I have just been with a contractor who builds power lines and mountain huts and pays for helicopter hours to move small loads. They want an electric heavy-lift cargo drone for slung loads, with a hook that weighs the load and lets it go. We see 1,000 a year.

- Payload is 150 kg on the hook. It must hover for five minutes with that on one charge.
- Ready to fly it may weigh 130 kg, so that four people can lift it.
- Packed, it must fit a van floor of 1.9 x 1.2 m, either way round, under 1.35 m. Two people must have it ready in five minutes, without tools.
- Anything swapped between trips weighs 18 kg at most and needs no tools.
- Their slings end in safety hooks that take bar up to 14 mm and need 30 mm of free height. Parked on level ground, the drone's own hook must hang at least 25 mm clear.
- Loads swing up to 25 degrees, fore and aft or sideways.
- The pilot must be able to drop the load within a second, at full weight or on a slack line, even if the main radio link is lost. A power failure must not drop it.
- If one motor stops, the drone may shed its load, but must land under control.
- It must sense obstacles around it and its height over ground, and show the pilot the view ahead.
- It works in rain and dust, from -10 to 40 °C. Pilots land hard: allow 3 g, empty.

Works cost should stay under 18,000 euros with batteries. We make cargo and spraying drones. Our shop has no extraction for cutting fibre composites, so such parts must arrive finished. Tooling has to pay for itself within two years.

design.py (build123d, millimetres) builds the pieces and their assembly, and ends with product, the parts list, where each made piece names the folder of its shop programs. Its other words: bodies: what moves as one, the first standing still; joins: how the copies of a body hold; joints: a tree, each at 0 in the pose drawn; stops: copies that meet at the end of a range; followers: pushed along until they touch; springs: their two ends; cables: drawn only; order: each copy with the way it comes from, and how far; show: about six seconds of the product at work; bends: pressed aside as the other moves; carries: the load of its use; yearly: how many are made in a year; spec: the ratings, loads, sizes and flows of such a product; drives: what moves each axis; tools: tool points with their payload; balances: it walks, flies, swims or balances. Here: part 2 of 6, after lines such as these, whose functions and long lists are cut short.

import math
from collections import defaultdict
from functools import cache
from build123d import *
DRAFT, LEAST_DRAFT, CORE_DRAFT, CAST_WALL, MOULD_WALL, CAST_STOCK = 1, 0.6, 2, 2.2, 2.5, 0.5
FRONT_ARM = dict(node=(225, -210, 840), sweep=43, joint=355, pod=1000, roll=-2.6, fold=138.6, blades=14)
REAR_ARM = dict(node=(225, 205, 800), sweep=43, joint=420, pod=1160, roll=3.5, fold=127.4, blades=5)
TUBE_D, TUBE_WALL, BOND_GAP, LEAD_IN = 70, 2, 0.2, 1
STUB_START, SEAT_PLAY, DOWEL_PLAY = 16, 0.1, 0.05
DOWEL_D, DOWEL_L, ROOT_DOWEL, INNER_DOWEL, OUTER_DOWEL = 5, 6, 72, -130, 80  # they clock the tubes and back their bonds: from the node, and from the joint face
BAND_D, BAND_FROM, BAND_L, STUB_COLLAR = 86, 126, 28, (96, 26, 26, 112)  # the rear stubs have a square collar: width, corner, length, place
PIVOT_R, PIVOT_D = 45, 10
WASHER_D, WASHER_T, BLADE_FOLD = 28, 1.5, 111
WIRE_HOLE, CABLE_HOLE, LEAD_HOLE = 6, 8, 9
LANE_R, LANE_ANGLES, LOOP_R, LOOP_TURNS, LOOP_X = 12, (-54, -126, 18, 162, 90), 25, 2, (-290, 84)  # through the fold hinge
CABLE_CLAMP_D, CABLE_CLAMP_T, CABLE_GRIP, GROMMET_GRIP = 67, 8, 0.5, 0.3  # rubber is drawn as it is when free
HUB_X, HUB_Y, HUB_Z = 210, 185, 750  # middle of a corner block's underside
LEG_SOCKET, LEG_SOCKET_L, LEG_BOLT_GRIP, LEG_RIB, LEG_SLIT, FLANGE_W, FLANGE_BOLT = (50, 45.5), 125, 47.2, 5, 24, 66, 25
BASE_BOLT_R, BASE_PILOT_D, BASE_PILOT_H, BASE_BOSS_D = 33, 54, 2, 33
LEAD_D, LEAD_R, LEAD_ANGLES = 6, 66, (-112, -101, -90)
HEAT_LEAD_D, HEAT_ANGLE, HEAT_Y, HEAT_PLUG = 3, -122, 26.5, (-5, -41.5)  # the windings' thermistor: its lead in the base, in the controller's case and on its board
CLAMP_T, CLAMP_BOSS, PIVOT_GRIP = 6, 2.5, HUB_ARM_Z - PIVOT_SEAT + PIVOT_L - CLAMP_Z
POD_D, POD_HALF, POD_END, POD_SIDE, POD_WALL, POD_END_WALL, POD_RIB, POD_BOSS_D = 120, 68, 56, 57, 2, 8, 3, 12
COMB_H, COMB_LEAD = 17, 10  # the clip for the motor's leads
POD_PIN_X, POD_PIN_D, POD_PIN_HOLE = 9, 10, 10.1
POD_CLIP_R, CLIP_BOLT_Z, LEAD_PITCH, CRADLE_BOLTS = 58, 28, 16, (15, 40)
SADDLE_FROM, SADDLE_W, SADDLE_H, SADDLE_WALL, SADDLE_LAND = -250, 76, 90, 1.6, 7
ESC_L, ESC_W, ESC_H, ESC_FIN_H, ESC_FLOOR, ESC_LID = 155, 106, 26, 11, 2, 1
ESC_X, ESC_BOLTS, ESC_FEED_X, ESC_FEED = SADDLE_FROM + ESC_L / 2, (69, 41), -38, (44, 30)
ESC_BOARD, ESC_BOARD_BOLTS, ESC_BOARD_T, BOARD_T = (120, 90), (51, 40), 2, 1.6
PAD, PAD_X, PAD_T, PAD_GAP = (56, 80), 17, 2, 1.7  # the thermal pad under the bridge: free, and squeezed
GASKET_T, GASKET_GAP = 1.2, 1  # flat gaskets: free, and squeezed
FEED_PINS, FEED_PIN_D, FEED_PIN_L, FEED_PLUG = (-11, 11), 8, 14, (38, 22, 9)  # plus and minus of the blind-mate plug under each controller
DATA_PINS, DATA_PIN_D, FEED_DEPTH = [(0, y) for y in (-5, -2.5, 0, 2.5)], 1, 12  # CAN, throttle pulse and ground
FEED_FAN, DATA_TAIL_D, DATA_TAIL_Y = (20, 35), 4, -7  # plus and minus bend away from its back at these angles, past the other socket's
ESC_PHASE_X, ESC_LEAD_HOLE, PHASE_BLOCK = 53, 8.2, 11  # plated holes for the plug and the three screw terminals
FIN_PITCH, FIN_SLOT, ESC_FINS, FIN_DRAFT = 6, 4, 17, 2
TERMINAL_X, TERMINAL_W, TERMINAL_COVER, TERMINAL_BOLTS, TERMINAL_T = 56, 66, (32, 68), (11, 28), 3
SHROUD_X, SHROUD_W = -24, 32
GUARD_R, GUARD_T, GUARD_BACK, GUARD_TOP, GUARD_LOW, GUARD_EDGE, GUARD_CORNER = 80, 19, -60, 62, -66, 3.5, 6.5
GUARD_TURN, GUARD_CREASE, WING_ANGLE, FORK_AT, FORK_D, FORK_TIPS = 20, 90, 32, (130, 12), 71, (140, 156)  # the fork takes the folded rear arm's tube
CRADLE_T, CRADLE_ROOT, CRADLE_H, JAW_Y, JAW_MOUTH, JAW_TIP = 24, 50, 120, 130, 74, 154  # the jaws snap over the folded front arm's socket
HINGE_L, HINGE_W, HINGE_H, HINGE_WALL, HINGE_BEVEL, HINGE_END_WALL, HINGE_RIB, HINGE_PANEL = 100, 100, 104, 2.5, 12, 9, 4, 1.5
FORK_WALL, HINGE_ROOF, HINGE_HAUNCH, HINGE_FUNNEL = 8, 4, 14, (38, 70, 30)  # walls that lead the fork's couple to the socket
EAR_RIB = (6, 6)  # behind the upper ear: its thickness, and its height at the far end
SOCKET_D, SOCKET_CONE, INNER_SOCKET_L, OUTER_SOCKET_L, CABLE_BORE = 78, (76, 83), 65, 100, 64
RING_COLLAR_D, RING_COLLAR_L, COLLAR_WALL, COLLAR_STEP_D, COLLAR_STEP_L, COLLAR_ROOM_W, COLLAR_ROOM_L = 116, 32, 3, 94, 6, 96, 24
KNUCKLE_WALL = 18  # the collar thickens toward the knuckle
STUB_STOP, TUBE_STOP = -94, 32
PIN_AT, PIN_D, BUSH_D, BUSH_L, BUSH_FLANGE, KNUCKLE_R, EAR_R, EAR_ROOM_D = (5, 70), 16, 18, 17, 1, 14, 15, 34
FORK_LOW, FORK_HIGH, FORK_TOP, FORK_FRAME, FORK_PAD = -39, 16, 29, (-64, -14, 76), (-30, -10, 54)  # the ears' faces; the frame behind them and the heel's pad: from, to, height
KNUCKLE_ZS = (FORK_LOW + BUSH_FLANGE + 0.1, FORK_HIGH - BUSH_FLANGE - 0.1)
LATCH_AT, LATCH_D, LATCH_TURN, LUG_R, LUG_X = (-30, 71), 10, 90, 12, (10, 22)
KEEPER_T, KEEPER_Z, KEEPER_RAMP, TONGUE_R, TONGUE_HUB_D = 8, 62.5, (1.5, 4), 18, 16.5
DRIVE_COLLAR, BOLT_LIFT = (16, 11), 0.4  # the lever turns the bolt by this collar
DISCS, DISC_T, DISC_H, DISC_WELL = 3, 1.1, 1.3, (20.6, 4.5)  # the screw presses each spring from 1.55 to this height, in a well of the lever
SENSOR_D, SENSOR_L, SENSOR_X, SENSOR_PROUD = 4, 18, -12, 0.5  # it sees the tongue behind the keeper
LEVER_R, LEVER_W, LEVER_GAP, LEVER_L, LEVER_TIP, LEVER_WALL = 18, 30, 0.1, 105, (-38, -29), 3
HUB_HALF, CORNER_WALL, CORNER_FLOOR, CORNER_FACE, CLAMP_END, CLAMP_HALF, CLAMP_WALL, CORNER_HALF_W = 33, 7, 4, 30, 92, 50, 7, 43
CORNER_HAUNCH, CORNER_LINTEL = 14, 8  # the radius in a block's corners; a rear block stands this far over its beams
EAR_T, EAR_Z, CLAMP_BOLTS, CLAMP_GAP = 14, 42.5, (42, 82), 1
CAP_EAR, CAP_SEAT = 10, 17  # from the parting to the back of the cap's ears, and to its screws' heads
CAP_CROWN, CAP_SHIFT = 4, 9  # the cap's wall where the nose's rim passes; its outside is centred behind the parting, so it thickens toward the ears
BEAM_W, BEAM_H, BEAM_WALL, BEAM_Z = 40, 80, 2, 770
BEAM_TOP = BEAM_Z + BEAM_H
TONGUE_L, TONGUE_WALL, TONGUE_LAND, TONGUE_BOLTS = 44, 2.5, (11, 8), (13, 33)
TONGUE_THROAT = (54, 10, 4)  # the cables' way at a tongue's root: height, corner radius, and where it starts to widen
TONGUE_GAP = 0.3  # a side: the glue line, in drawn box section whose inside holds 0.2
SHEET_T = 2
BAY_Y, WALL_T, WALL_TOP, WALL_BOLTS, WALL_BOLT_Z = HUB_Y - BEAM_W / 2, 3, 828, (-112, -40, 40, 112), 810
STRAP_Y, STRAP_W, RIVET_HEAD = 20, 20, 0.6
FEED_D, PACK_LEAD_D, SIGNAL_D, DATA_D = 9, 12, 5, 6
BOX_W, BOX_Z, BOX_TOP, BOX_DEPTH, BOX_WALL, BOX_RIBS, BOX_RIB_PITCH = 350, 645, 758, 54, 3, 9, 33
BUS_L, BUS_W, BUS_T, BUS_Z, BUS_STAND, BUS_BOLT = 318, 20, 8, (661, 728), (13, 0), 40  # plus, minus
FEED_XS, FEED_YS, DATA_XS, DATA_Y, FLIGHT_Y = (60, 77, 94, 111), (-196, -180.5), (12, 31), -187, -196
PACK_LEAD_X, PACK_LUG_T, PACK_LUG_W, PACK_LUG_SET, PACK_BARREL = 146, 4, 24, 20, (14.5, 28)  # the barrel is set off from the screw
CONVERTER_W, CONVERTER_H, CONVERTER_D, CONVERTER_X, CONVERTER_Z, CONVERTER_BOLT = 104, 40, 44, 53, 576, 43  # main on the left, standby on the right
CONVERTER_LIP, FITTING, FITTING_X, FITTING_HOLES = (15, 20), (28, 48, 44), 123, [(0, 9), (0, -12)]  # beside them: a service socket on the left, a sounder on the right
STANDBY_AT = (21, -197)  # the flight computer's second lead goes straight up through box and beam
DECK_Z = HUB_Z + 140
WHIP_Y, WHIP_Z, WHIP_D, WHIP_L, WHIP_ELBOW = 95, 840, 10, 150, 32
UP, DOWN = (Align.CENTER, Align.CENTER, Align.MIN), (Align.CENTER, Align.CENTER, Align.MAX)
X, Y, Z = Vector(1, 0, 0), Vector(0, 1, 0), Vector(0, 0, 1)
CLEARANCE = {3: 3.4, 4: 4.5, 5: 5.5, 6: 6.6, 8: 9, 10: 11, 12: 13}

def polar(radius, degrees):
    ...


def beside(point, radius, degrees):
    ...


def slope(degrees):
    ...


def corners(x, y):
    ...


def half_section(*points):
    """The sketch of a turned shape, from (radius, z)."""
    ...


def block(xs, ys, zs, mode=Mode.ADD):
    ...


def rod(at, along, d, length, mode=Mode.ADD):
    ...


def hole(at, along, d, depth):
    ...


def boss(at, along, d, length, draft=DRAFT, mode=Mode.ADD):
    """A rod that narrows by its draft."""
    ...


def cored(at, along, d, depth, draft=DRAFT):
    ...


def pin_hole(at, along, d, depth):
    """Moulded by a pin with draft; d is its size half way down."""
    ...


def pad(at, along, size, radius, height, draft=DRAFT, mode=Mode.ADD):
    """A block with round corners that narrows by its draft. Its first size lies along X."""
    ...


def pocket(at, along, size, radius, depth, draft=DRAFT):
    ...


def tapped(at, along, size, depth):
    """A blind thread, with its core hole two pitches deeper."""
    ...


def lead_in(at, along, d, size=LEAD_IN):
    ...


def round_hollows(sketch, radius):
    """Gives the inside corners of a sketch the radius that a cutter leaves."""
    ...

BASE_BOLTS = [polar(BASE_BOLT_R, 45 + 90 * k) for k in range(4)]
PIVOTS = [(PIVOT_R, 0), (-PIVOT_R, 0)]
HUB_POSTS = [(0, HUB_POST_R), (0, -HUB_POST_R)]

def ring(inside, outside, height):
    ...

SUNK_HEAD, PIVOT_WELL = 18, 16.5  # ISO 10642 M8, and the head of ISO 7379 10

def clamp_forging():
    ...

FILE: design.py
def make_blade_clamp():
    """Its screws lie sunk in it."""
    with BuildPart() as clamp:
        add(clamp_forging())
        split(bisect_by=Plane.XY)
        for x, y in PIVOTS:
            hole((x, y, 0), Z, PIVOT_D + 0.05, CLAMP_T)
            hole((x, y, PIVOT_GRIP), Z, PIVOT_WELL, CLAMP_T)
        for x, y in HUB_POSTS:
            hole((x, y, 0), Z, CLEARANCE[8], CLAMP_T)
            lead_in((x, y, CLAMP_T), -Z, CLEARANCE[8], (SUNK_HEAD - CLEARANCE[8]) / 2)
    return clamp.part


def make_blade_washer():
    return ring(PIVOT_D + 0.4, WASHER_D, WASHER_T)


# ---------------------------------------------------------------- pod
CLIP_ANGLES, CRADLE_SCREWS = (135, -135), corners(*CRADLE_BOLTS)


def pod_outline(inset):
    with BuildSketch() as outline:
        Circle(POD_D / 2 - inset)
        Rectangle(2 * (POD_END - inset), 2 * (POD_SIDE - inset), mode=Mode.INTERSECT)
        with Locations([Rot(0, 0, a) * Pos(POD_CLIP_R - inset + 10, 0) for a in CLIP_ANGLES]):
            Rectangle(20, 60, mode=Mode.SUBTRACT)
    return outline.sketch


@cache
def pod_profile():
    """The extruded section: a round wall with flats, four ribs that take the motors' screws and the arm tube, and lands for the screws of cradle and clips."""
    with BuildSketch() as room:
        add(pod_outline(POD_WALL))
        with PolarLocations(BASE_BOLT_R + POD_D / 4, 4, start_angle=45):
            Rectangle(POD_D / 2, POD_RIB, mode=Mode.SUBTRACT)
        with Locations(BASE_BOLTS):
            Circle(POD_BOSS_D / 2, mode=Mode.SUBTRACT)
        with Locations([(POD_END, s * CRADLE_BOLTS[0]) for s in (1, -1)]):
            RectangleRounded(2 * POD_END_WALL, 8, 1, mode=Mode.SUBTRACT)
        with Locations([Rot(0, 0, a) * Pos(POD_CLIP_R, 0) for a in CLIP_ANGLES]):
            RectangleRounded(26, 6, 1, mode=Mode.SUBTRACT)
    with BuildSketch() as profile:
        add(pod_outline(0))
        add(room.sketch, mode=Mode.SUBTRACT)
    return profile.sketch


def make_pod_housing():
    with BuildPart() as pod:
        extrude(pod_profile(), POD_HALF, both=True)
        hole((POD_END - POD_END_WALL, 0, 0), -X, TUBE_D + BOND_GAP, POD_D)
        hole((POD_PIN_X, POD_SIDE, 0), -Y, POD_PIN_HOLE, POD_D)
        for side in (1, -1):
            for x, y in BASE_BOLTS:
                tapped((x, y, side * POD_HALF), -side * Z, 6, 15)
            for angle in CLIP_ANGLES:
                tapped((*polar(POD_CLIP_R, angle), side * CLIP_BOLT_Z), Vector(*polar(-1, angle)), 3, 10)
        for y, z in CRADLE_SCREWS + [(s * CRADLE_BOLTS[0], 0) for s in (1, -1)]:
            hole((POD_END, y, z), -X, 4, POD_END_WALL)
    return pod.part


def tapped_rod(d, length):
    with BuildPart() as part:
        Cylinder(d / 2, length, align=UP)
        chamfer(part.edges().filter_by(GeomType.CIRCLE), 0.5)
        tapped((0, 0, 0), Z, 6, 14)
        tapped((0, 0, length), -Z, 6, 14)
    return part.part


def make_pod_pin():
    """Sets the pod upright on the tube and backs its bond. Its two screws seat on the pin, and squeeze neither pod nor tube."""
    return tapped_rod(POD_PIN_D, 2 * POD_SIDE)


def make_lead_clip():
    """Z points away from the pod; Y is upright."""
    with BuildPart() as clip:
        pad((0, 0, 0), Z, (9.6, 2 * CLIP_BOLT_Z + 9.6), 4.6, COMB_H)
        pocket((0, 0, 0), Z, (5.2, 2 * CLIP_BOLT_Z - 9), 1, COMB_H - 2.2)
        with BuildSketch(Plane.YZ):
            with GridLocations(LEAD_PITCH, 1, 3, 1):
                Trapezoid(LEAD_D + 1 + 2 * (COMB_LEAD + 1) * slope(DRAFT), COMB_LEAD + 1, 90 - DRAFT, align=(Align.CENTER, Align.MIN))
                with Locations((0, COMB_LEAD + 1)):
                    Circle(LEAD_D / 2 + 0.5)
        extrude(amount=5, both=True, mode=Mode.SUBTRACT)
        for s in (1, -1):
            pin_hole((0, s * CLIP_BOLT_Z, 0), Z, CLEARANCE[3] + 0.1, COMB_H)
    return clip.part


@cache
def saddle_profile():
    """The extruded section: a sleeve for the arm tube between two plates, whose thick edges take the controllers' screws."""
    with BuildSketch() as profile:
        Circle(TUBE_D / 2 + BOND_GAP + SADDLE_WALL)
        Rectangle(SADDLE_WALL, SADDLE_H - 8)
        with GridLocations(SADDLE_W - SADDLE_WALL, 1, 2, 1):
            Rectangle(SADDLE_WALL, 2 * ESC_BOLTS[1])
        with GridLocations(SADDLE_W - SADDLE_LAND, 2 * ESC_BOLTS[1], 2, 2):
            Rectangle(SADDLE_LAND, SADDLE_H - 2 * ESC_BOLTS[1])
        with GridLocations(SADDLE_W - 2 * SADDLE_WALL, 1, 2, 1):
            Rectangle(2 * SADDLE_WALL, TUBE_D / 2)
        Circle(TUBE_D / 2 + BOND_GAP, mode=Mode.SUBTRACT)
    return profile.sketch


def make_controller_saddle():
    with BuildPart() as saddle:
        extrude(Plane.YZ.offset(SADDLE_FROM) * saddle_profile(), -POD_END - SADDLE_FROM)
        for side in (1, -1):
            for x, z in corners(*ESC_BOLTS):
                hole((ESC_X + x, side * SADDLE_W / 2, z), -side * Y, 4, SADDLE_LAND)
        extrude(feed_slot(0), SADDLE_W, both=True, mode=Mode.SUBTRACT)
    return saddle.part


def feed_slot(pod_x):
    with BuildSketch(Plane.XZ) as slot:
        with Locations((pod_x + ESC_X + ESC_FEED_X, 0)):
            SlotOverall(*ESC_FEED)
    return slot.sketch


ESC_CEILING = ESC_H - ESC_FLOOR
ESC_TOP = ESC_H + ESC_FIN_H
LEAD_Z = 12
TERMINAL_WINDOW = (18, 44)  # a key reaches the phase terminals through it
TERMINAL_SCREWS = [(TERMINAL_X + x, y) for x, y in corners(*TERMINAL_BOLTS)]


def case_room(length, width, board):
    """The pocket of an electronics case: the board's room, and a bay at each end between the screws."""
    with BuildSketch() as room:
        RectangleRounded(board[0] + 4, width - 7, 5.5)
        RectangleRounded(length - 7, width - 42, 5.5)
        fillet([v for v in room.vertices() if abs(abs(v.X) - board[0] / 2 - 2) < 0.01 and abs(abs(v.Y) - width / 2 + 21) < 0.01], 2)
    return room.sketch


@cache
def controller_casting():
    """Z points away from the lid."""
    first_fin, block_from = -ESC_BOLTS[0] + 9, TERMINAL_X - TERMINAL_COVER[0] / 2 - 1
    with BuildPart() as case:
        with BuildSketch():
            RectangleRounded(ESC_L, ESC_W, 10)
        extrude(amount=ESC_H, taper=DRAFT)
        with BuildSketch(Plane.XY.offset(ESC_H)):
            with Locations([(first_fin + k * FIN_PITCH, 0) for k in range(ESC_FINS)]):
                Rectangle(FIN_PITCH - FIN_SLOT, ESC_W - 2)
            with Locations((block_from, 0)):
                RectangleRounded(TERMINAL_COVER[0] + 2.5, TERMINAL_W + 2, 4, align=(Align.MIN, Align.CENTER))
        extrude(amount=ESC_FIN_H, taper=FIN_DRAFT)
        with BuildSketch() as room:
            RectangleRounded(ESC_L - 2 * CAST_WALL, ESC_W - 2 * CAST_WALL, 8)
            for x, y in corners(*ESC_BOLTS):
                with Locations((x + math.copysign(5, x), y)):
                    SlotCenterToCenter(10, 8, mode=Mode.SUBTRACT)
            fillet([v for v in room.vertices() if abs(abs(v.X) - ESC_L / 2 + CAST_WALL) < 0.3 and abs(abs(v.Y) - ESC_BOLTS[1] + 4) < 0.1], 1.5)
        extrude(amount=ESC_CEILING, taper=CORE_DRAFT, mode=Mode.SUBTRACT)
        with BuildSketch(Plane.XY.offset(ESC_CEILING)):  # the terminal block is hollow between its screws
            with Locations((TERMINAL_X + 1, 0)):
                RectangleRounded(TERMINAL_COVER[0] - 1, TERMINAL_WINDOW[1] + 4, 3)
        extrude(amount=ESC_FIN_H, taper=3, mode=Mode.SUBTRACT)
        with BuildSketch(Plane.XY.offset(ESC_TOP - ESC_FLOOR)):
            with Locations((TERMINAL_X, 0)):
                RectangleRounded(*TERMINAL_WINDOW, 5.5)
        extrude(amount=ESC_FLOOR, taper=-CORE_DRAFT, mode=Mode.SUBTRACT)
        for y in (TERMINAL_BOLTS[1], -TERMINAL_BOLTS[1]):
            with BuildSketch(Plane.XY.offset(ESC_CEILING)):
                with Locations((TERMINAL_X, y + math.copysign(1, y))):
                    RectangleRounded(14, 5.5, 2)
            extrude(amount=ESC_FIN_H, taper=3, mode=Mode.SUBTRACT)
        for x, y in ESC_BOARD_SCREWS:
            boss((x, y, ESC_CEILING), -Z, 7, PAD_GAP, 5)
            boss((x, y, ESC_H), Z, 6.5, 5, 5)  # keeps the thread blind
        for x, y in TERMINAL_SCREWS:
            cored((x, y, ESC_TOP), -Z, 2.2, 8.5)
    return case.part


def make_controller_case():
    with BuildPart() as case:
        add(controller_casting())
        for x, y in corners(*ESC_BOLTS):
            hole((x, y, 0), Z, CLEARANCE[4], ESC_H)
        for x, y in ESC_BOARD_SCREWS:
            tapped((x, y, ESC_CEILING - PAD_GAP), Z, 3, 5.5)
        for x, y in TERMINAL_SCREWS:
            tapped((x, y, ESC_TOP), -Z, 3, 8)
        for k in (-1, 0, 1):
            hole((ESC_L / 2, k * LEAD_PITCH, LEAD_Z), -X, LEAD_HOLE, 5)
        hole((ESC_L / 2, HEAT_Y, LEAD_Z), -X, WIRE_HOLE, 5)
    return case.part


ESC_BOARD_SCREWS = corners(*ESC_BOARD_BOLTS)  # between the fins
ESC_BOARD_Z = ESC_CEILING - PAD_GAP
ESC_PARTS_Z = ESC_BOARD_Z - ESC_BOARD_T
PHASE_PINS = [(ESC_PHASE_X, k * LEAD_PITCH) for k in (1, 0, -1)]


def make_controller_lid():
    with BuildPart() as lid:
        with BuildSketch():
            RectangleRounded(ESC_L, ESC_W, 10)
            with Locations(corners(*ESC_BOLTS)):
                Circle(CLEARANCE[4] / 2, mode=Mode.SUBTRACT)
            with Locations((ESC_FEED_X, 0)):
                SlotOverall(*ESC_FEED, mode=Mode.SUBTRACT)
        extrude(amount=ESC_LID)
    return lid.part


def plate(size, thickness, holes=(), d=CLEARANCE[3], radius=3):
    with BuildPart() as part:
        with BuildSketch():
            RectangleRounded(*size, radius)
            if holes:
                with Locations(holes):
                    Circle(d / 2, mode=Mode.SUBTRACT)
        extrude(amount=thickness)
    return part.part


def make_controller_board():
    with BuildPart() as board:
        add(plate(ESC_BOARD, ESC_BOARD_T, ESC_BOARD_SCREWS, 3.2, 5))
        with Locations([(ESC_FEED_X + x, 0) for x in FEED_PINS] + PHASE_PINS):
            Hole(ESC_LEAD_HOLE / 2)
    return board.part


def make_feed_plug():
    """Soldered in the board, on whose face it stands. Its data pins lie off the middle, and key it."""
    with BuildPart() as plug:
        with BuildSketch():
            SlotOverall(*FEED_PLUG[:2])
        extrude(amount=-FEED_PLUG[2])
        for x in FEED_PINS:
            rod((x, 0, ESC_BOARD_T), -Z, FEED_PIN_D, ESC_BOARD_T + FEED_PLUG[2] + FEED_PIN_L)
        chamfer(plug.edges().group_by(Axis.Z)[0], 1)
        for x, y in DATA_PINS:
            rod((x, y, -FEED_PLUG[2]), -Z, DATA_PIN_D, 5)
    return plug.part


def make_feed_socket():
    """Bonded in the lid, on which its flange lies. Its contacts float by 0.5. All its leads leave by its back, within its outline:
    they are fed through the slot and down the tube first, and the socket follows them in."""
    top, back = GASKET_GAP + ESC_PARTS_Z - FEED_PLUG[2] - 0.3, -ESC_LID - FEED_DEPTH
    with BuildPart() as socket:
        with BuildSketch(Plane.XY.offset(top)):
            SlotOverall(ESC_FEED[0] - 0.4, ESC_FEED[1] - 0.4)
        extrude(amount=back - top)
        with BuildSketch():
            SlotOverall(ESC_FEED[0] + 6, ESC_FEED[1] + 6)
        extrude(amount=2)
        for x in FEED_PINS:
            hole((x, 0, top), -Z, FEED_PIN_D, FEED_PIN_L + 1)
            lead_in((x, 0, top), -Z, FEED_PIN_D)
            hole((x, 0, back), Z, FEED_D + 0.4, 2)
        hole((0, DATA_TAIL_Y, back), Z, DATA_TAIL_D + 0.4, 2)
        for x, y in DATA_PINS:
            hole((x, y, top), -Z, DATA_PIN_D, 6)
    return socket.part


def make_phase_terminal():
    """Its neck is soldered in the board; the screw in the neck clamps the lead's ferrule."""
    with BuildPart() as terminal:
        Box(PHASE_BLOCK, PHASE_BLOCK, ESC_PARTS_Z - LEAD_Z + 6, align=DOWN)
        Cylinder(FEED_PIN_D / 2, ESC_BOARD_T, align=UP)
        key_socket(ESC_BOARD_T, 3, 3)
        hole((PHASE_BLOCK / 2, 0, LEAD_Z - ESC_PARTS_Z), -X, LEAD_D + 0.4, PHASE_BLOCK - 1)
    return terminal.part


def case_gasket(length, width, board, bolts, radius):
    with BuildPart() as gasket:
        add(plate((length, width), GASKET_T, corners(*bolts), CLEARANCE[4], radius))
        extrude(case_room(length, width, board), GASKET_T, mode=Mode.SUBTRACT)
    return gasket.part


def make_controller_gasket():
    return case_gasket(ESC_L, ESC_W, ESC_BOARD, ESC_BOLTS, 10)


def make_terminal_gasket():
    with BuildPart() as gasket:
        add(plate(TERMINAL_COVER, GASKET_T, corners(*TERMINAL_BOLTS), radius=4))
        with BuildSketch():
            RectangleRounded(*TERMINAL_WINDOW, 5.5)
        extrude(amount=GASKET_T, mode=Mode.SUBTRACT)
    return gasket.part


def make_thermal_pad():
    return plate(PAD, PAD_T, radius=5)


def make_fin_shroud():
    return plate((SHROUD_W, ESC_W), ESC_LID, radius=1.5)


def make_terminal_cover():
    return plate(TERMINAL_COVER, TERMINAL_T, corners(*TERMINAL_BOLTS), radius=4)


CRADLE_SEAT, GUARD_SKIN, GUARD_ROOT = 4, 2.5, -20  # plastic under the screws' heads; the plane that the guard's draft starts from
GUARD_SCREWS = [(CRADLE_BOLTS[0], CRADLE_BOLTS[1]), (CRADLE_BOLTS[0], -CRADLE_BOLTS[1]), (-CRADLE_BOLTS[0], 0)]
GUARD_RECESSES = [((32, GUARD_TOP + 10), (92, 88), 3), ((20, GUARD_LOW - 10), (104, 96), 13)]  # middle, size, depth
GUARD_DIMPLES = [(47, 40, 3), (31, 53, 3), (47, 0, 0), (15, 0, 0), (47, -40, 13), (31, -55, 13)]  # y, z, depth of the face that it lies in


@cache
def guard_face(depth):
    """All that lies deeper than this under the guard's face: round about the pod, and flat along the wing."""
    r, far = GUARD_R - depth, 2 * FORK_TIPS[1]
    start = Vector(*polar(r, GUARD_TURN))
    along, wing = (Vector(*polar(1, 90 + angle)) for angle in (GUARD_TURN, WING_ANGLE))
    crease = start + along * ((GUARD_CREASE - polar(GUARD_R, GUARD_TURN)[1]) / along.Y - depth * slope((WING_ANGLE - GUARD_TURN) / 2))
    with BuildPart() as behind_it:
        with BuildSketch() as plan:
            with BuildLine():
                CenterArc((0, 0), r, -90, 90 + GUARD_TURN)
                Polyline(start, crease, crease + wing * far, (-far, -r), (0, -r))
            make_face()
            fillet(plan.vertices().sort_by_distance(crease)[0], 40 - depth)
        extrude(amount=POD_D, both=True)
    return behind_it.part


@cache
def guard_outline():
    """Seen along the arm."""
    (_, z), r, (upper, lower) = FORK_AT, FORK_D / 2, FORK_TIPS
    with BuildSketch() as outline:
        Polygon((GUARD_BACK, GUARD_LOW), (GUARD_CREASE - 10, GUARD_LOW), (lower, z - r - 22), (lower, z), (upper, z), (upper, GUARD_TOP + 2), (GUARD_BACK, GUARD_TOP), align=None)
        top, low = (beside(FORK_AT, r, angle) for angle in (100, 260))
        with BuildLine():
            ThreePointArc(top, beside(FORK_AT, r, 180), low)
            Polyline(low, beside(low, 80, -10), beside(top, 80, 10), top)
        make_face(mode=Mode.SUBTRACT)
        with Locations((GUARD_BACK + 24, GUARD_TOP)):
            SlotOverall(68, 20, rotation=90, mode=Mode.SUBTRACT)
        fillet([v for v in outline.vertices() if v.X > upper - 1 or v.Y > GUARD_TOP - 1 or v.Y < GUARD_LOW + 1], GUARD_CORNER)
    return outline.sketch


def along_the_arm(sketch, taper):
    with BuildPart() as prism:
        extrude(sketch, GUARD_R - GUARD_ROOT + 2, taper=taper)
    return Plane.YZ.offset(GUARD_ROOT) * prism.part


def guard_recess(middle, size, grow):
    with BuildSketch() as recess:
        with Locations(middle):
            RectangleRounded(size[0] + 2 * grow, size[1] + 2 * grow, 16 + grow)
    return along_the_arm(recess.sketch, -LEAST_DRAFT)


def guard_back():
    """What lies behind the guard's rim."""
    with BuildPart() as back:
        add(guard_face(GUARD_T))
        block((-POD_D, POD_D / 3), (-POD_D, 0), (-POD_D, POD_D))
    return back.part


@cache
def guard_hollow():
    with BuildPart() as hollow:
        add(along_the_arm(offset(guard_outline(), -GUARD_SKIN, mode=Mode.PRIVATE), LEAST_DRAFT))
        add(guard_face(GUARD_SKIN), mode=Mode.INTERSECT)
        for middle, size, depth in GUARD_RECESSES:
            add(guard_recess(middle, size, GUARD_SKIN) - guard_face(depth + GUARD_SKIN), mode=Mode.SUBTRACT)
    return hollow.part

@cache
def make_front_cradle_left():
    """A hollow guard round the pod's end, with a forked wing. The folded rear arm lies in the fork, and keeps the front arm folded."""
    with BuildPart() as guard:
        add(along_the_arm(guard_outline(), LEAST_DRAFT))
        add(guard_face(0), mode=Mode.INTERSECT)
        front = [edge for face in guard.faces() if face.normal_at().X > 0.1 for edge in face.edges()]
        fillet([edge for edge in front if front.count(edge) == 1], GUARD_EDGE)
        add(guard_back(), mode=Mode.SUBTRACT)
        for middle, size, depth in GUARD_RECESSES:
            add(guard_recess(middle, size, 0) - guard_face(depth), mode=Mode.SUBTRACT)
        add(guard_hollow(), mode=Mode.SUBTRACT)
        for y, z in GUARD_SCREWS:
            depth = next((depth for middle, size, depth in GUARD_RECESSES if abs(z - middle[1]) < size[1] / 2), 0)
            with BuildPart(mode=Mode.PRIVATE) as post:
                boss((POD_END, y, z), X, 12, GUARD_R, -DRAFT)
                add(guard_face(depth + 1), mode=Mode.INTERSECT)
            add(post.part)
            hole((POD_END, y, z), X, CLEARANCE[4], CRADLE_SEAT)
            cored((POD_END + CRADLE_SEAT, y, z), X, 7.6, GUARD_R, -DRAFT)
        for y, z, depth in GUARD_DIMPLES:
            with BuildPart(mode=Mode.PRIVATE) as dimple:
                rod((0, y, z), X, 7, GUARD_R)
                add(guard_face(depth + 1), mode=Mode.SUBTRACT)
            add(dimple.part, mode=Mode.SUBTRACT)
    return guard.part


def make_front_cradle_right():
    return mirror(make_front_cradle_left(), Plane.XZ)


CRADLE_FACE = POD_END + CRADLE_SEAT + 2


def make_rear_cradle():
    """Springy jaws on a flange over the pod's end. They snap over the folded front arm, and keep the rear arm folded."""
    half, r = CRADLE_H / 2, SOCKET_D / 2 + 0.5
    with BuildPart() as cradle:
        with BuildSketch(-Plane.YZ.offset(CRADLE_FACE)) as jaws:
            with BuildLine():
                Polyline((CRADLE_ROOT, -half), (CRADLE_ROOT + 24, -half), (JAW_Y - 8, -r - 13), (JAW_TIP, -r - 14), (JAW_TIP, -r - 4), (JAW_Y + math.sqrt(r**2 - JAW_MOUTH**2 / 4), -JAW_MOUTH / 2))
                ThreePointArc((JAW_Y + math.sqrt(r**2 - JAW_MOUTH**2 / 4), -JAW_MOUTH / 2), (JAW_Y - r, 0), (JAW_Y + math.sqrt(r**2 - JAW_MOUTH**2 / 4), JAW_MOUTH / 2))
                Polyline((JAW_Y + math.sqrt(r**2 - JAW_MOUTH**2 / 4), JAW_MOUTH / 2), (JAW_TIP, r + 4), (JAW_TIP, r + 14), (JAW_Y - 8, r + 13), (CRADLE_ROOT + 24, half), (CRADLE_ROOT, half), (CRADLE_ROOT, -half))
            make_face()
            fillet([v for v in jaws.vertices() if v.X > JAW_TIP - 1 or abs(v.Y) > half - 1], 4)
        extrude(amount=CRADLE_T, taper=DRAFT)
        with BuildSketch(-Plane.YZ.offset(CRADLE_FACE)):
            with Locations((-CRADLE_BOLTS[0] - 8, 0)):
                RectangleRounded(CRADLE_ROOT + CRADLE_BOLTS[0] + 18, 2 * CRADLE_BOLTS[1] + 16, 8, align=(Align.MIN, Align.CENTER))
            with Locations((14, 0)):
                RectangleRounded(56, 56, 10, mode=Mode.SUBTRACT)
        extrude(amount=CRADLE_FACE - POD_END, taper=DRAFT)
        cells = [(JAW_Y + y, z, 6.5) for y, z in (polar(r + 6.5, angle) for angle in (82, 95, 108))] + [(JAW_Y + y, z, 10) for y, z in (polar(r + 8, angle) for angle in (124, 142.5, 161, 180))]
        cells += [(59, z, 11) for z in (7.5, 22, 36.5, 51)] + [(71.5, 0, 9), (71.5, 14.5, 10), (74, 29, 12), (73.5, 44, 11), (86, 46.5, 11), (97.5, 48.5, 8), (86, 37, 3), (74, 54.5, 4), (146.5, 47, 6), (107, 48.5, 6)]
        for y, z, d in cells:
            for s in (1, -1)[:1 + (abs(z) > 1)]:
                cored((CRADLE_FACE - CRADLE_T, y, s * z), X, d, CRADLE_T)
        for y, z in CRADLE_SCREWS:
            hole((POD_END, y, z), X, CLEARANCE[4], CRADLE_T)
    return cradle.part


# ---------------------------------------------------------------- arms
def carbon(start, end):
    """Along X, ground to size and with its ends chamfered."""
    r, inside = TUBE_D / 2, TUBE_D / 2 - TUBE_WALL
    with BuildSketch() as wall:
        Polygon((start, inside), (end, inside), (end, r - LEAD_IN), (end - LEAD_IN, r), (start + LEAD_IN, r), (start, r - LEAD_IN), align=None)
    return revolve(wall.sketch, Axis.X, mode=Mode.PRIVATE)


def dowel_holes(x, roll=0, play=0.0):
    across_it = Y.rotate(Axis.X, roll)
    hole(X * x - across_it * TUBE_D, across_it, DOWEL_D + play, 2 * TUBE_D)


def make_stub(arm):
    with BuildPart() as stub:
        add(carbon(STUB_START, arm["joint"] + STUB_STOP))
        for x in (ROOT_DOWEL, arm["joint"] + INNER_DOWEL):
            dowel_holes(x, play=DOWEL_PLAY)
    return stub.part


def make_arm_tube(arm, hand):
    with BuildPart() as tube:
        add(carbon(arm["joint"] + TUBE_STOP, arm["pod"] + POD_END - POD_END_WALL))
        dowel_holes(arm["joint"] + OUTER_DOWEL, hand * arm["roll"], DOWEL_PLAY)
        hole((arm["pod"] + POD_PIN_X, TUBE_D, 0), -Y, POD_PIN_HOLE, 2 * TUBE_D)
        extrude(feed_slot(arm["pod"]), TUBE_D, both=True, mode=Mode.SUBTRACT)
    return tube.part


LANE_DS = (FEED_D,) * 4 + (DATA_D,)


def make_cable_clamp():
    """A rubber plug in the tube on either side of the fold hinge. It holds the ends of the cables' slack turns."""
    with BuildPart() as clamp:
        with BuildSketch():
            Circle(CABLE_CLAMP_D / 2)
            for angle, d in zip(LANE_ANGLES, LANE_DS):
                with Locations(polar(LANE_R, angle)):
                    Circle((d - CABLE_GRIP) / 2, mode=Mode.SUBTRACT)
        extrude(amount=CABLE_CLAMP_T)
    return clamp.part


def stub_ring(width, corner, length):
    """A buffer on a stub, hollow from the side that looks at the clamp."""
    with BuildPart() as band:
        for inset, mode in ((0, Mode.ADD), (2, Mode.SUBTRACT)):
            with BuildPart(mode=Mode.PRIVATE) as cup:
                with BuildSketch():
                    RectangleRounded(width - 2 * inset, width - 2 * inset, corner - inset) if 2 * corner < width else Circle(corner - inset)
                extrude(amount=length - inset, taper=DRAFT)
                fillet(cup.edges().group_by(Axis.Z)[-1], 5 - inset)
            add(cup.part, mode=mode)
        boss((0, 0, length - 1), -Z, TUBE_D + 4.6, length - 1)
        cored((0, 0, length), -Z, TUBE_D + 2 * BOND_GAP + length * slope(DRAFT), length, DRAFT / 2 + 0.05)
    return band.part


def make_stub_band():
    return stub_ring(BAND_D, BAND_D / 2, BAND_L)


def make_stub_collar():
    return stub_ring(*STUB_COLLAR[:3])


def hinge_box(inset):
    with BuildSketch() as box:
        Rectangle(HINGE_W - 2 * inset, HINGE_H - 2 * inset)
        chamfer(box.vertices().group_by(Axis.X)[0], HINGE_BEVEL - 0.6 * inset)
        fillet(box.vertices(), 4 - inset)
    return box.sketch


@cache
def inner_hinge_room():
    """The cables' room, with haunches on the fork's side and a rib under the keeper. It narrows like a funnel to the socket."""
    y, z, floor, (narrow, wide, length) = HINGE_W / 2 - FORK_WALL, HINGE_H / 2 - HINGE_ROOF, HINGE_END_WALL - HINGE_L, HINGE_FUNNEL
    with BuildPart() as room:
        with BuildSketch(Plane.YZ):
            add(hinge_box(HINGE_WALL))
            Polygon((-HINGE_W, -z), (y - HINGE_HAUNCH, -z), (y, HINGE_HAUNCH - z), (y, z - HINGE_HAUNCH), (y - HINGE_HAUNCH, z), (-HINGE_W, z), align=None, mode=Mode.INTERSECT)
            with Locations((LATCH_AT[0] + 6, HINGE_H / 2)):
                RectangleRounded(22, 11, 1, mode=Mode.SUBTRACT)
        extrude(amount=floor)
        with BuildSketch():
            Polygon((floor, 0), (1, 0), (1, wide), (floor + length, wide), (floor, narrow), align=None)
        revolve(axis=Axis.X, mode=Mode.INTERSECT)
    return room.part


@cache
def inner_hinge_casting(stock=0.4):
    """stock: on the faces that are machined."""
    half_w, half_h, start, (back, web, reach) = HINGE_W / 2, HINGE_H / 2, -HINGE_L - INNER_SOCKET_L, FORK_FRAME
    with BuildPart() as fork:
        with BuildSketch(Plane.XZ):
            tip, gap = EAR_R + PIN_AT[0], [(EAR_R + PIN_AT[0], stock), (web + 7, stock), (web + 5, 0), (web, 0)]
            Polygon((-HINGE_L, -half_h), (tip, -half_h), *[(x, FORK_LOW + more) for x, more in gap], *[(x, FORK_HIGH - more) for x, more in reversed(gap)],
                    (tip, FORK_TOP), (web + HINGE_RIB, FORK_TOP), (web + HINGE_RIB, half_h), (-HINGE_L, half_h), align=None)
            with BuildSketch(mode=Mode.SUBTRACT) as windows:
                with Locations((back + HINGE_RIB, 0)):
                    Rectangle(web - back - HINGE_RIB, HINGE_H - 2 * HINGE_RIB, align=(Align.MIN, Align.CENTER))
                chamfer(windows.vertices(), 9)
                with Locations((back, 0)):
                    RectangleRounded(HINGE_L, HINGE_H - 2 * HINGE_RIB, 4, align=(Align.MAX, Align.CENTER))
        extrude(amount=-PIN_AT[1] - EAR_R)
        with BuildSketch() as plan:
            top = PIN_AT[1] + EAR_R
            Polygon((-HINGE_L, half_w - HINGE_RIB), (0, half_w - HINGE_RIB), (0, PIN_AT[1] - EAR_R), (PIN_AT[0], PIN_AT[1] - EAR_R), (PIN_AT[0], top), (web, top),
                    (back, reach), (-HINGE_L, half_w), align=None)
            with Locations(PIN_AT):
                Circle(EAR_R)
        extrude(amount=half_h, both=True, mode=Mode.INTERSECT)
    with BuildPart() as hinge:
        extrude(Plane.YZ.offset(stock) * hinge_box(0), -HINGE_L - stock, dir=X)
        add(fork.part)
        with BuildSketch(Plane.XY.offset((FORK_HIGH + FORK_TOP) / 2)):  # a rib backs the upper ear
            Polygon((web, half_w), (web, PIN_AT[1] + EAR_R - 2), (back + HINGE_RIB, half_w + EAR_RIB[1]), (back + HINGE_RIB, half_w), align=None)
        extrude(amount=EAR_RIB[0] / 2, both=True)
        block(FORK_PAD[:2], (half_w - 1, FORK_PAD[2]), (FORK_LOW + 11, FORK_HIGH - 11))
        with BuildSketch(Plane.XY.offset(-half_h + 1)):
            with Locations((back + 20, half_w)):
                Ellipse(9, 5)
        extrude(amount=HINGE_H - 2)
        with Locations(Plane((start, 0, 0), z_dir=X)):
            Cone(SOCKET_CONE[0] / 2, SOCKET_CONE[1] / 2, INNER_SOCKET_L, align=UP)
        with BuildSketch(Plane.XZ):  # gussets
            with BuildLine():
                for s in (1, -1):
                    ThreePointArc((start + 8, s * (SOCKET_CONE[0] / 2 - 1)), (start + 36, s * (half_h - 5)), (-HINGE_L, s * half_h))
                for x, z in ((start + 8, SOCKET_CONE[0] / 2 - 1), (-HINGE_L, half_h)):
                    Line((x, -z), (x, z))
            make_face()
        extrude(amount=HINGE_RIB / 2, both=True)
        with BuildSketch(Plane.XZ.offset(half_w)) as panel:
            with Locations((-HINGE_L / 2, 0)):
                Rectangle(HINGE_L - 3, HINGE_H - 2 * HINGE_BEVEL - 4)
            chamfer(panel.vertices().group_by(Axis.X)[-1], 18)
        extrude(amount=HINGE_PANEL, taper=30)
        with BuildSketch(Plane.XY.offset(half_h)):  # keeper, with a ramp for the tongue
            y = LATCH_AT[0]
            Polygon((0, y - 6), (0, y + 18), (2 - KEEPER_T, y + 18), (-KEEPER_T, y + 4), (-KEEPER_T, y - 6), align=None)
        extrude(amount=KEEPER_Z - half_h)
        with BuildSketch(Plane.XZ):  # and one from above, which draws a slack arm home
            Polygon((-KEEPER_T, KEEPER_Z - KEEPER_RAMP[1]), (KEEPER_RAMP[0] - KEEPER_T, KEEPER_Z), (-KEEPER_T, KEEPER_Z), align=None)
        extrude(amount=half_w, mode=Mode.SUBTRACT)
        add(inner_hinge_room(), mode=Mode.SUBTRACT)
        extrude(inner_hinge_room().faces().sort_by(Axis.X)[-1], 1, mode=Mode.SUBTRACT)
        hole((start, 0, 0), X, TUBE_D + BOND_GAP - 2 * stock, STUB_STOP - start)
        hole((start, 0, 0), X, CABLE_BORE, -start)
    return hinge.part


PIN_HEAD_D, PIN_HEAD_FLATS, PIN_HEAD_H, PIN_BORE = 22, 18, 3, 9


@cache
def make_inner_hinge_a():
    with BuildPart() as hinge:
        add(inner_hinge_casting(0))
        lead_in((-HINGE_L - INNER_SOCKET_L, 0, 0), X, TUBE_D + BOND_GAP)
        hole((*PIN_AT, FORK_TOP), -Z, PIN_D, HINGE_H)
        with BuildSketch(Plane.XY.offset(FORK_TOP)):  # keeps the pin from turning
            with Locations(PIN_AT):
                RectangleRounded(PIN_HEAD_D + 1, PIN_HEAD_FLATS + 0.2, 3.1)
        extrude(amount=-PIN_HEAD_H, mode=Mode.SUBTRACT)
        hole((SENSOR_X, LATCH_AT[0], -HINGE_H / 2), Z, SENSOR_D + 0.1, HINGE_H)  # the lower one drains
        dowel_holes(INNER_DOWEL)
    return hinge.part


def make_inner_hinge_b():
    return mirror(make_inner_hinge_a(), Plane.XZ)


def collar_room():
    with BuildSketch(Plane.YZ) as room:
        Circle(RING_COLLAR_D / 2 - COLLAR_WALL)
        Rectangle(COLLAR_ROOM_W, COLLAR_ROOM_W, mode=Mode.INTERSECT)
        with Locations((COLLAR_WALL - KNUCKLE_WALL, 0)):
            Circle(RING_COLLAR_D / 2 - COLLAR_WALL, mode=Mode.INTERSECT)
    return room.sketch


def latch_lug():
    with BuildSketch(Plane.YZ) as lug:
        with Locations(LATCH_AT):
            Circle(LUG_R)
        Polygon((LATCH_AT[0] - LUG_R, LATCH_AT[1]), (LATCH_AT[0] - LUG_R, 36), (0, 50), (0, RING_COLLAR_D / 2), beside(LATCH_AT, LUG_R, 50), align=None)
    return lug.sketch


@cache
def outer_hinge_casting(stock=0.4):
    """stock: on the faces that are machined."""
    r, step, (low, high) = RING_COLLAR_D / 2, RING_COLLAR_L + COLLAR_STEP_L, KNUCKLE_ZS
    heel = [Vector(PIN_AT) + Vector(x - PIN_AT[0], FORK_PAD[2] - PIN_AT[1]).rotate(Axis.Z, -FRONT_ARM["fold"]) for x in (FORK_PAD[1] - 8, FORK_PAD[1] + 0.5)]  # lies on its pad when folded
    with BuildPart() as hinge:
        with BuildSketch() as side:
            Polygon((-stock, 0), (-stock, r), (RING_COLLAR_L, r), (RING_COLLAR_L, COLLAR_STEP_D / 2), (step, COLLAR_STEP_D / 2 - 2), (step, SOCKET_D / 2),
                    (OUTER_SOCKET_L, SOCKET_D / 2), (OUTER_SOCKET_L, 0), align=None)
            fillet([v for v in side.vertices() if RING_COLLAR_L - 1 < v.X < step + 1 and abs(v.Y - COLLAR_STEP_D / 2) > 1], 3)
        revolve(axis=Axis.X)
        with BuildSketch(Plane.XY.offset(low)):
            with Locations(PIN_AT):
                Circle(KNUCKLE_R)
            Polygon((0, 40), (RING_COLLAR_L - 4, 40), (RING_COLLAR_L - 4, r), beside(PIN_AT, KNUCKLE_R, 25), (0, PIN_AT[1]), align=None)
        extrude(amount=high - low)
        hole((*PIN_AT, high), Z, EAR_ROOM_D, r)
        rod((*PIN_AT, low - stock), Z, 2 * KNUCKLE_R - 3, high - low + 2 * stock)
        with BuildSketch(Plane.XY.offset(low + 10)):
            Polygon(PIN_AT, beside(PIN_AT, KNUCKLE_R, 10), *heel, (0, PIN_AT[1] + KNUCKLE_R - 1), align=None)
        extrude(amount=high - low - 20)
        hole((*PIN_AT, low - stock), Z, BUSH_D - 2 * stock, HINGE_H)
        extrude(Pos(LUG_X[0] - stock, 0, 0) * latch_lug(), LUG_X[1] - LUG_X[0] + 2 * stock, dir=X)
        extrude(Pos(-1, 0, 0) * collar_room(), COLLAR_ROOM_L + 1, dir=X, mode=Mode.SUBTRACT)
        hole((0, 0, 0), X, CABLE_BORE, OUTER_SOCKET_L)
        hole((TUBE_STOP, 0, 0), X, TUBE_D + BOND_GAP - 2 * stock, OUTER_SOCKET_L)
        with BuildSketch(Plane.XZ.offset(r)) as lattice:
            with Locations((RING_COLLAR_L / 2 - 1, 0)):
                Rectangle(24, 36)
                for angle in (55, -55):
                    Rectangle(60, 3.5, rotation=angle, mode=Mode.SUBTRACT)
            fillet(lattice.vertices(), 1.7)
        extrude(amount=-7, mode=Mode.SUBTRACT)
    return hinge.part


@cache
def make_outer_hinge_a():
    with BuildPart() as hinge:
        add(outer_hinge_casting(0))
        lead_in((OUTER_SOCKET_L, 0, 0), -X, TUBE_D + BOND_GAP)
        hole((LUG_X[0], *LATCH_AT), X, LATCH_D, LUG_X[1] - LUG_X[0])
        dowel_holes(OUTER_DOWEL)
    return hinge.part


def make_outer_hinge_b():
    return mirror(make_outer_hinge_a(), Plane.XZ)


PIN_END = -HINGE_H / 2 - 0.2


def make_hinge_pin():
    """Hollow, and sunk in the upper ear. Its screw seats on its end, and doesn't pinch the fork."""
    r, neck = PIN_D / 2 - 0.02, FORK_TOP - PIN_HEAD_H
    with BuildPart() as pin:
        revolve(half_section((0, FORK_TOP), (PIN_HEAD_D / 2, FORK_TOP), (PIN_HEAD_D / 2, neck), (r, neck), (r, PIN_END + 0.5), (r - 0.5, PIN_END), (0, PIN_END)))
        for s in (1, -1):
            block((-PIN_HEAD_D, PIN_HEAD_D), (s * PIN_HEAD_FLATS / 2, s * PIN_HEAD_D), (neck, FORK_TOP), Mode.SUBTRACT)
        hole((0, 0, FORK_TOP), -Z, PIN_BORE, FORK_TOP - PIN_END - 22)
        tapped((0, 0, PIN_END), Z, 6, 12)
    return pin.part


def make_hinge_bush():
    end = BUSH_FLANGE - BUSH_L
    with BuildPart() as bush:
        revolve(half_section((PIN_D / 2, BUSH_FLANGE), (12, BUSH_FLANGE), (12, 0), (BUSH_D / 2, 0), (BUSH_D / 2, end + 0.6), (BUSH_D / 2 - 0.2, end), (PIN_D / 2, end)))
    return bush.part


LUG_MID = sum(LUG_X) / 2
LEVER_SLOT = LUG_X[1] - LUG_X[0] + 2 * LEVER_GAP
SPRINGS_FROM = LUG_MID + LEVER_W / 2 - DISC_WELL[1]
COLLAR_MIDDLE = -Vector(LATCH_AT)  # seen from the bolt


def lever_hollow(stock):
    """The slot for the lug, and the channel under the arch."""
    with BuildPart() as hollow:
        block((-2 * LEVER_R, LEVER_R + 2), (-3 * LEVER_R, 2 * LEVER_R), (stock - LEVER_SLOT / 2, LEVER_SLOT / 2 - stock))
        with BuildSketch():
            with BuildLine():
                ThreePointArc((LEVER_R + 2, LEVER_R - 4), (48, 9), (68, -2))
                Polyline((68, -2), (68, -3 * LEVER_R), (LEVER_R + 2, -3 * LEVER_R), (LEVER_R + 2, LEVER_R - 4))
            make_face()
        extrude(amount=LEVER_W / 2 - LEVER_WALL, both=True)
    return hollow.part


@cache
def lever_casting(stock=0.4):
    """About its bolt; Z runs along the arm. Shut, its nib rests on the collar; open, its heel does."""
    reach, nub, far, (low, high) = LEVER_R + 2, 3, math.hypot(*LATCH_AT), LEVER_TIP
    toward = math.degrees(math.atan2(-LATCH_AT[1], -LATCH_AT[0]))
    heel = toward - LATCH_TURN - math.degrees(math.acos((reach**2 + far**2 - (RING_COLLAR_D / 2 + nub) ** 2) / (2 * reach * far)))
    under = [COLLAR_MIDDLE + polar(RING_COLLAR_D / 2 + 5, angle) for angle in (42, 58, 74)]
    with BuildPart() as lever:
        with BuildSketch() as side:
            with BuildLine():
                Line((0, 0), (0, LEVER_R))
                Spline((0, LEVER_R), (34, LEVER_R - 1), (68, 3), (LEVER_L - 8, high + 4), (LEVER_L, high), tangents=((1, 0), (1, -0.3)))
                Polyline((LEVER_L, high), (LEVER_L, low), (LEVER_L - 16, low), under[0])
                ThreePointArc(*under)
                Polyline(under[2], (38, 5), (LEVER_R + 4, 5), (0, 0))
            make_face()
            Circle(LEVER_R)
            fillet(side.vertices().group_by(Axis.X)[-1], 3.5)
        extrude(amount=LEVER_W / 2, both=True)
        fillet([edge for face in lever.faces().filter_by(Plane.XY) for edge in face.edges()], 1.5)
        with BuildSketch():
            with Locations(Rot(0, 0, heel) * Pos(reach - 2, 0)):
                SlotCenterToCenter(4, 2 * nub)
            with Locations(Pos(COLLAR_MIDDLE) * Rot(0, 0, 40) * Pos(RING_COLLAR_D / 2 + 7, 0)):
                SlotCenterToCenter(6, 8)
        extrude(amount=LEVER_W / 2 - 2, both=True)
        add(lever_hollow(stock), mode=Mode.SUBTRACT)
        with BuildSketch():
            SlotOverall(*(size - 2 * stock for size in DRIVE_COLLAR))
        extrude(amount=LEVER_W, both=True, mode=Mode.SUBTRACT)
        for s in (1, -1):
            hole((0, 0, s * LEVER_W / 2), -s * Z, *DISC_WELL)
    return lever.part


def make_latch_lever():
    return lever_casting(0)


BOLT_END = SPRINGS_FROM + DISCS * DISC_H


def make_latch_bolt():
    """Z runs along the arm from the joint face. A quarter turn draws its tongue in behind the keeper."""
    r = LATCH_D / 2 - 0.025
    with BuildPart() as bolt:
        revolve(half_section((0, 0), (r, 0), (r, BOLT_END - 0.5), (r - 0.5, BOLT_END), (0, BOLT_END)))
        tapped((0, 0, BOLT_END), -Z, 6, 12)
        with BuildSketch(Plane.XY.offset(-KEEPER_T)):
            SlotOverall(DRIVE_COLLAR[0] - 0.1, DRIVE_COLLAR[1] - 0.1)
        extrude(amount=KEEPER_T + LUG_X[0] - BOLT_LIFT)
        with BuildSketch(Plane.XY.offset(-KEEPER_T)):
            with Locations((0, (TONGUE_HUB_D / 2 - TONGUE_R + 0.1) / 2)):
                SlotCenterToCenter(TONGUE_R - 0.1 - TONGUE_HUB_D / 2, TONGUE_HUB_D, rotation=90)
        extrude(amount=-7)
    return bolt.part


def make_latch_sensor():
    """Its face lies on z = 0."""
    with BuildPart() as sensor:
        Cylinder(SENSOR_D / 2, SENSOR_L, align=DOWN)
    return sensor.part


def make_disc_spring():
    """As fitted; it is 1.55 high when free."""
    with BuildPart() as disc:
        revolve(half_section((10, 0), (10, DISC_T), (5.1, DISC_H), (5.1, DISC_H - DISC_T)))
    return disc.part


# ---------------------------------------------------------------- centre frame
def corner_arm(arm):
    """The arm's frame in a corner block, which is drawn with the arm toward +x and -y."""
    x, y, z = arm["node"]
    return Pos(x - HUB_X, HUB_Y - abs(y), z - HUB_Z) * Rot(0, 0, -arm["sweep"])


def spot(place, *point):
    return (place * Pos(*point)).position


def way(place, direction):
    return spot(place, *direction) - place.position


def corner_top(arm):
    return (DECK_Z if arm is FRONT_ARM else BEAM_TOP + CORNER_LINTEL) - HUB_Z


def corner_plan(arm):
    front = [spot(corner_arm(arm), STUB_START, s * CORNER_HALF_W, 0) for s in (-1, 1)]
    return [(HUB_HALF, HUB_HALF), (-HUB_HALF, HUB_HALF), (-HUB_HALF, -HUB_HALF), *((p.X, p.Y) for p in front)]


def corner_top_screws(arm):
    return [(5 - HUB_HALF, HUB_HALF - 5), *((p.X, p.Y) for p in (spot(corner_arm(arm), STUB_START - 5, s * (CORNER_HALF_W - 7), 0) for s in (-1, 1)))]


def clamp_half(gap, ear, bore=TUBE_D, wall=CLAMP_WALL, shift=0):
    """Half of the tube clamp, across the arm: +x of the sketch is away from the parting."""
    with BuildSketch() as half:
        with Locations((-shift, 0)):
            Circle(TUBE_D / 2 + wall + shift)
        RectangleRounded(2 * ear, 2 * CLAMP_HALF - 2, 5)
        with Locations((gap, 0)):
            Rectangle(TUBE_D, 3 * CLAMP_HALF, align=(Align.MAX, Align.CENTER), mode=Mode.SUBTRACT)
        round_hollows(half, 4)
        Circle(bore / 2, mode=Mode.SUBTRACT)
    return half.sketch


FLANGE_BOLTS = corners(FLANGE_BOLT, FLANGE_BOLT)[:3]
TONGUE_W = BEAM_W - 2 * BEAM_WALL - 2 * TONGUE_GAP


TONGUE_H = BEAM_H - 2 * BEAM_WALL - 2 * TONGUE_GAP
TONGUES = [Plane((*polar(HUB_HALF, angle), BEAM_Z + BEAM_H / 2 - HUB_Z), x_dir=Vector(*polar(1, angle + 90)), z_dir=Vector(*polar(1, angle))) for angle in (90, 180)]


def tongue_way():
    """The cables' way through a tongue, between the lands for the beam's screws. Z runs out along it; it is narrowest at the root, where the tongue is bent most."""
    (throat, corner, widens), start = TONGUE_THROAT, -CORNER_WALL - CORNER_HAUNCH / 2
    with BuildPart() as room:
        for z, height, radius in ((start, throat, corner), (widens, throat, corner), (TONGUE_L, TONGUE_H - 2 * TONGUE_WALL, 2)):
            with BuildSketch(Plane.XY.offset(z)):
                RectangleRounded(TONGUE_W - 2 * TONGUE_WALL, height, radius)
        loft(ruled=True)
        with BuildSketch():
            with GridLocations(1, TONGUE_H, 1, 2):
                RectangleRounded(TONGUE_LAND[0], 2 * TONGUE_LAND[1], 2)
        extrude(amount=TONGUE_L, mode=Mode.SUBTRACT)
    return room.part


def corner_room(arm):
    """Open to the top, with posts for the screws of the cover and the leg."""
    with BuildPart() as room:
        with BuildSketch(Plane.XY.offset(CORNER_FLOOR)) as plan:
            Polygon(*corner_plan(arm), align=None)
            offset(amount=-CORNER_WALL, kind=Kind.INTERSECTION)
            fillet(plan.vertices(), CORNER_HAUNCH)
            for at, turn in zip(corner_top_screws(arm), (90, -90 - arm["sweep"], -arm["sweep"])):
                with Locations(Pos(at) * Rot(0, 0, turn) * Pos(6, 6)):
                    RectangleRounded(20, 20, 4, mode=Mode.SUBTRACT)
        extrude(max(plan.sketch.faces(), key=lambda face: face.area), corner_top(arm))
        with BuildSketch():
            with Locations([(x + math.copysign(8, x), y + math.copysign(8, y)) for x, y in FLANGE_BOLTS]):
                RectangleRounded(30, 30, 7)
        extrude(amount=BEAM_Z - HUB_Z - 1, mode=Mode.SUBTRACT)
    return room.part


def corner_seat(arm, stock):
    """With stock, it is what a slide can form that draws along -Y."""
    axis, d = way(corner_arm(arm), X), TUBE_D + SEAT_PLAY - 2 * stock
    mouth = spot(corner_arm(arm), CORNER_FACE, 0, 0)
    with BuildPart() as seat:
        rod(mouth, -axis, d, CORNER_FACE - STUB_START)
        if stock:
            with BuildSketch(Plane(mouth - Y * TUBE_D, z_dir=axis)):
                Circle(d / 2 - 0.1)
            extrude(amount=2 * TUBE_D, dir=Y, mode=Mode.INTERSECT)
        rod(mouth, axis, d, CLAMP_END)
    return seat.part


def corner_casting(arm, stock=0.4):
    """stock: in the tube's seat."""
    place = corner_arm(arm)
    face = Plane(spot(place, STUB_START, 0, 0), x_dir=way(place, Y), z_dir=way(place, X))
    with BuildPart() as corner:
        with BuildSketch() as plan:
            Polygon(*corner_plan(arm), align=None)
            fillet([v for v in plan.vertices() if max(abs(v.X), abs(v.Y)) > HUB_HALF + 1], 5)
        extrude(amount=corner_top(arm))
        add(corner_room(arm), mode=Mode.SUBTRACT)
        rod(face.offset(-CORNER_WALL / 2).origin, face.z_dir, TUBE_D + 2 * CLAMP_WALL, CORNER_FACE - STUB_START + CORNER_WALL / 2)
        extrude(face * clamp_half(0, EAR_T - 2, TUBE_D - 2), CLAMP_END - STUB_START, dir=face.z_dir)
        add(corner_seat(arm, stock), mode=Mode.SUBTRACT)
        for tongue in TONGUES:
            with BuildSketch(tongue):
                RectangleRounded(TONGUE_W, TONGUE_H, 2)
            extrude(amount=TONGUE_L)
            chamfer(corner.edges(Select.LAST).group_by(Axis(tongue.origin, tongue.z_dir))[-1], LEAD_IN)
            add(tongue * tongue_way(), mode=Mode.SUBTRACT)
    return corner.part


def corner_block(arm):
    place, top = corner_arm(arm), corner_top(arm)
    with BuildPart() as corner:
        add(corner_casting(arm, 0))
        hole(spot(place, STUB_START, 0, 0), way(place, -X), CABLE_BORE - 6, CORNER_WALL + 2)
        hole(spot(place, ROOT_DOWEL, 0, 0), way(place, Y.rotate(Axis.X, arm["roll"])), DOWEL_D, CORNER_HALF_W)
        for tongue in TONGUES:
            for along in TONGUE_BOLTS:
                hole(tongue.origin + tongue.z_dir * along - Z * BEAM_H, Z, 6, 2 * BEAM_H)
        for x in CLAMP_BOLTS:
            for s in (1, -1):
                hole(spot(place, x, 0, s * EAR_Z), way(place, Y), 6, 2 * EAR_T)
        for x, y in FLANGE_BOLTS:
            tapped((x, y, 0), Z, 8, 13)
        for x, y in corner_top_screws(arm):
            tapped((x, y, top), -Z, 4, 9)
    return corner.part


@cache
def make_corner_front_right():
    return corner_block(FRONT_ARM)


def make_corner_front_left():
    return mirror(make_corner_front_right(), Plane.YZ)


@cache
def make_corner_rear_left():
    return corner_block(REAR_ARM)


def make_corner_rear_right():
    return mirror(make_corner_rear_left(), Plane.YZ)


def make_clamp_cap():
    """Z runs along the arm from its node. A shell with a rolled rim, and a boss for each screw."""
    bolts = [(s * EAR_Z, z) for z in CLAMP_BOLTS for s in (1, -1)]
    with BuildPart() as cap:
        extrude(Plane.XY.offset(CORNER_FACE + 0.5) * clamp_half(CLAMP_GAP, CAP_EAR, wall=CAP_CROWN, shift=CAP_SHIFT), CLAMP_END - CORNER_FACE - 0.5)
        for y, z in bolts:
            boss((CLAMP_GAP, y, z), X, 15, CAP_SEAT - CLAMP_GAP, 4)
            fillet(cap.edges(Select.NEW).filter_by_position(Axis.X, CLAMP_GAP + 1, TUBE_D), 1)
        with Locations((-CAP_SHIFT, 0, CLAMP_END - 4)):
            Torus(TUBE_D / 2 + CAP_CROWN + CAP_SHIFT - 0.5, 3.5)
        for y, z in bolts:
            cored((CAP_SEAT, y, z), X, 11, TUBE_D, -4)
            hole((0, y, z), X, CLEARANCE[6], CAP_SEAT)
        split(bisect_by=Plane.YZ.offset(CLAMP_GAP))
        hole((0, 0, 0), Z, TUBE_D, 2 * CLAMP_END)
    return cap.part


def make_corner_cover():
    with BuildPart() as cover:
        with BuildSketch() as plan:
            Polygon(*corner_plan(REAR_ARM), align=None)
            fillet(plan.vertices(), 3)
            with Locations(corner_top_screws(REAR_ARM)):
                Circle(CLEARANCE[4] / 2, mode=Mode.SUBTRACT)
        extrude(amount=SHEET_T)
    return cover.part


def box_section(length, width, height, wall=BEAM_WALL):
    """Box section along X, standing on z = 0."""
    block((-length / 2, length / 2), (-width / 2, width / 2), (0, height))
    block((-length / 2, length / 2), (wall - width / 2, width / 2 - wall), (wall, height - wall), Mode.SUBTRACT)


def beam_bolts(reach):
    return [s * (reach - HUB_HALF - along) for s in (1, -1) for along in TONGUE_BOLTS]


def make_side_beam():
    with BuildPart() as beam:
        box_section(2 * (HUB_Y - HUB_HALF), BEAM_W, BEAM_H)
        for x in beam_bolts(HUB_Y):
            hole((x, 0, 0), Z, CLEARANCE[6], BEAM_H)
        hole((STRAP_Y, 0, BEAM_H), -Z, 9, BEAM_WALL)
        hole((WHIP_Y, -BEAM_W / 2, WHIP_Z - BEAM_Z), Y, 9, BEAM_W)  # for the aerial on the outer side; the inner one vents the beam
    return beam.part


# The leads' holes in the beam's floor and the power box's roof: plus and minus of a side's four controllers, four pods' data, and the flight computer's
FEED_HOLES = [(s * x, y) for s in (1, -1) for x in FEED_XS for y in FEED_YS]
DATA_HOLES = [(s * x, DATA_Y) for s in (1, -1) for x in DATA_XS] + [(0, FLIGHT_Y)]

def make_crossbeam():
    """+Y is the battery bay's side."""
    with BuildPart() as beam:
        box_section(2 * (HUB_X - HUB_HALF), BEAM_W, BEAM_H)
        for x in beam_bolts(HUB_X):
            hole((x, 0, 0), Z, CLEARANCE[6], BEAM_H)
        for x in WALL_BOLTS:
            hole((x, BEAM_W / 2, WALL_BOLT_Z - BEAM_Z), -Y, CLEARANCE[6], BEAM_WALL)
            hole((x, -BEAM_W / 2, WALL_BOLT_Z - BEAM_Z), Y, 12, BEAM_WALL)  # for screw and key
        for holes, d in ((FEED_HOLES, 12), (DATA_HOLES, LEAD_HOLE)):
            for x, y in holes:
                hole((x, y + HUB_Y, 0), Z, d, BEAM_WALL)
        hole((0, 0, BEAM_H), -Z, LEAD_HOLE, BEAM_WALL)
        hole((STANDBY_AT[0], STANDBY_AT[1] + HUB_Y, 0), Z, CABLE_HOLE, BEAM_H)
    return beam.part


BOX_SCREWS = [(x, z) for x in (-100, 100) for z in (BOX_Z + 12, BOX_TOP - 12)]
CONVERTER_SCREWS = [(x + s * CONVERTER_BOLT, CONVERTER_Z) for x in (CONVERTER_X, -CONVERTER_X) for s in (1, -1)]
FITTING_SCREWS = [(s * FITTING_X, CONVERTER_Z + z) for s in (1, -1) for _, z in FITTING_HOLES]
PACK_LEAD_Z = (BUS_Z[0] + PACK_LUG_SET, BUS_Z[1] - PACK_LUG_SET)
PACK_LEADS = [(s * PACK_LEAD_X, z) for s in (1, -1) for z in PACK_LEAD_Z]
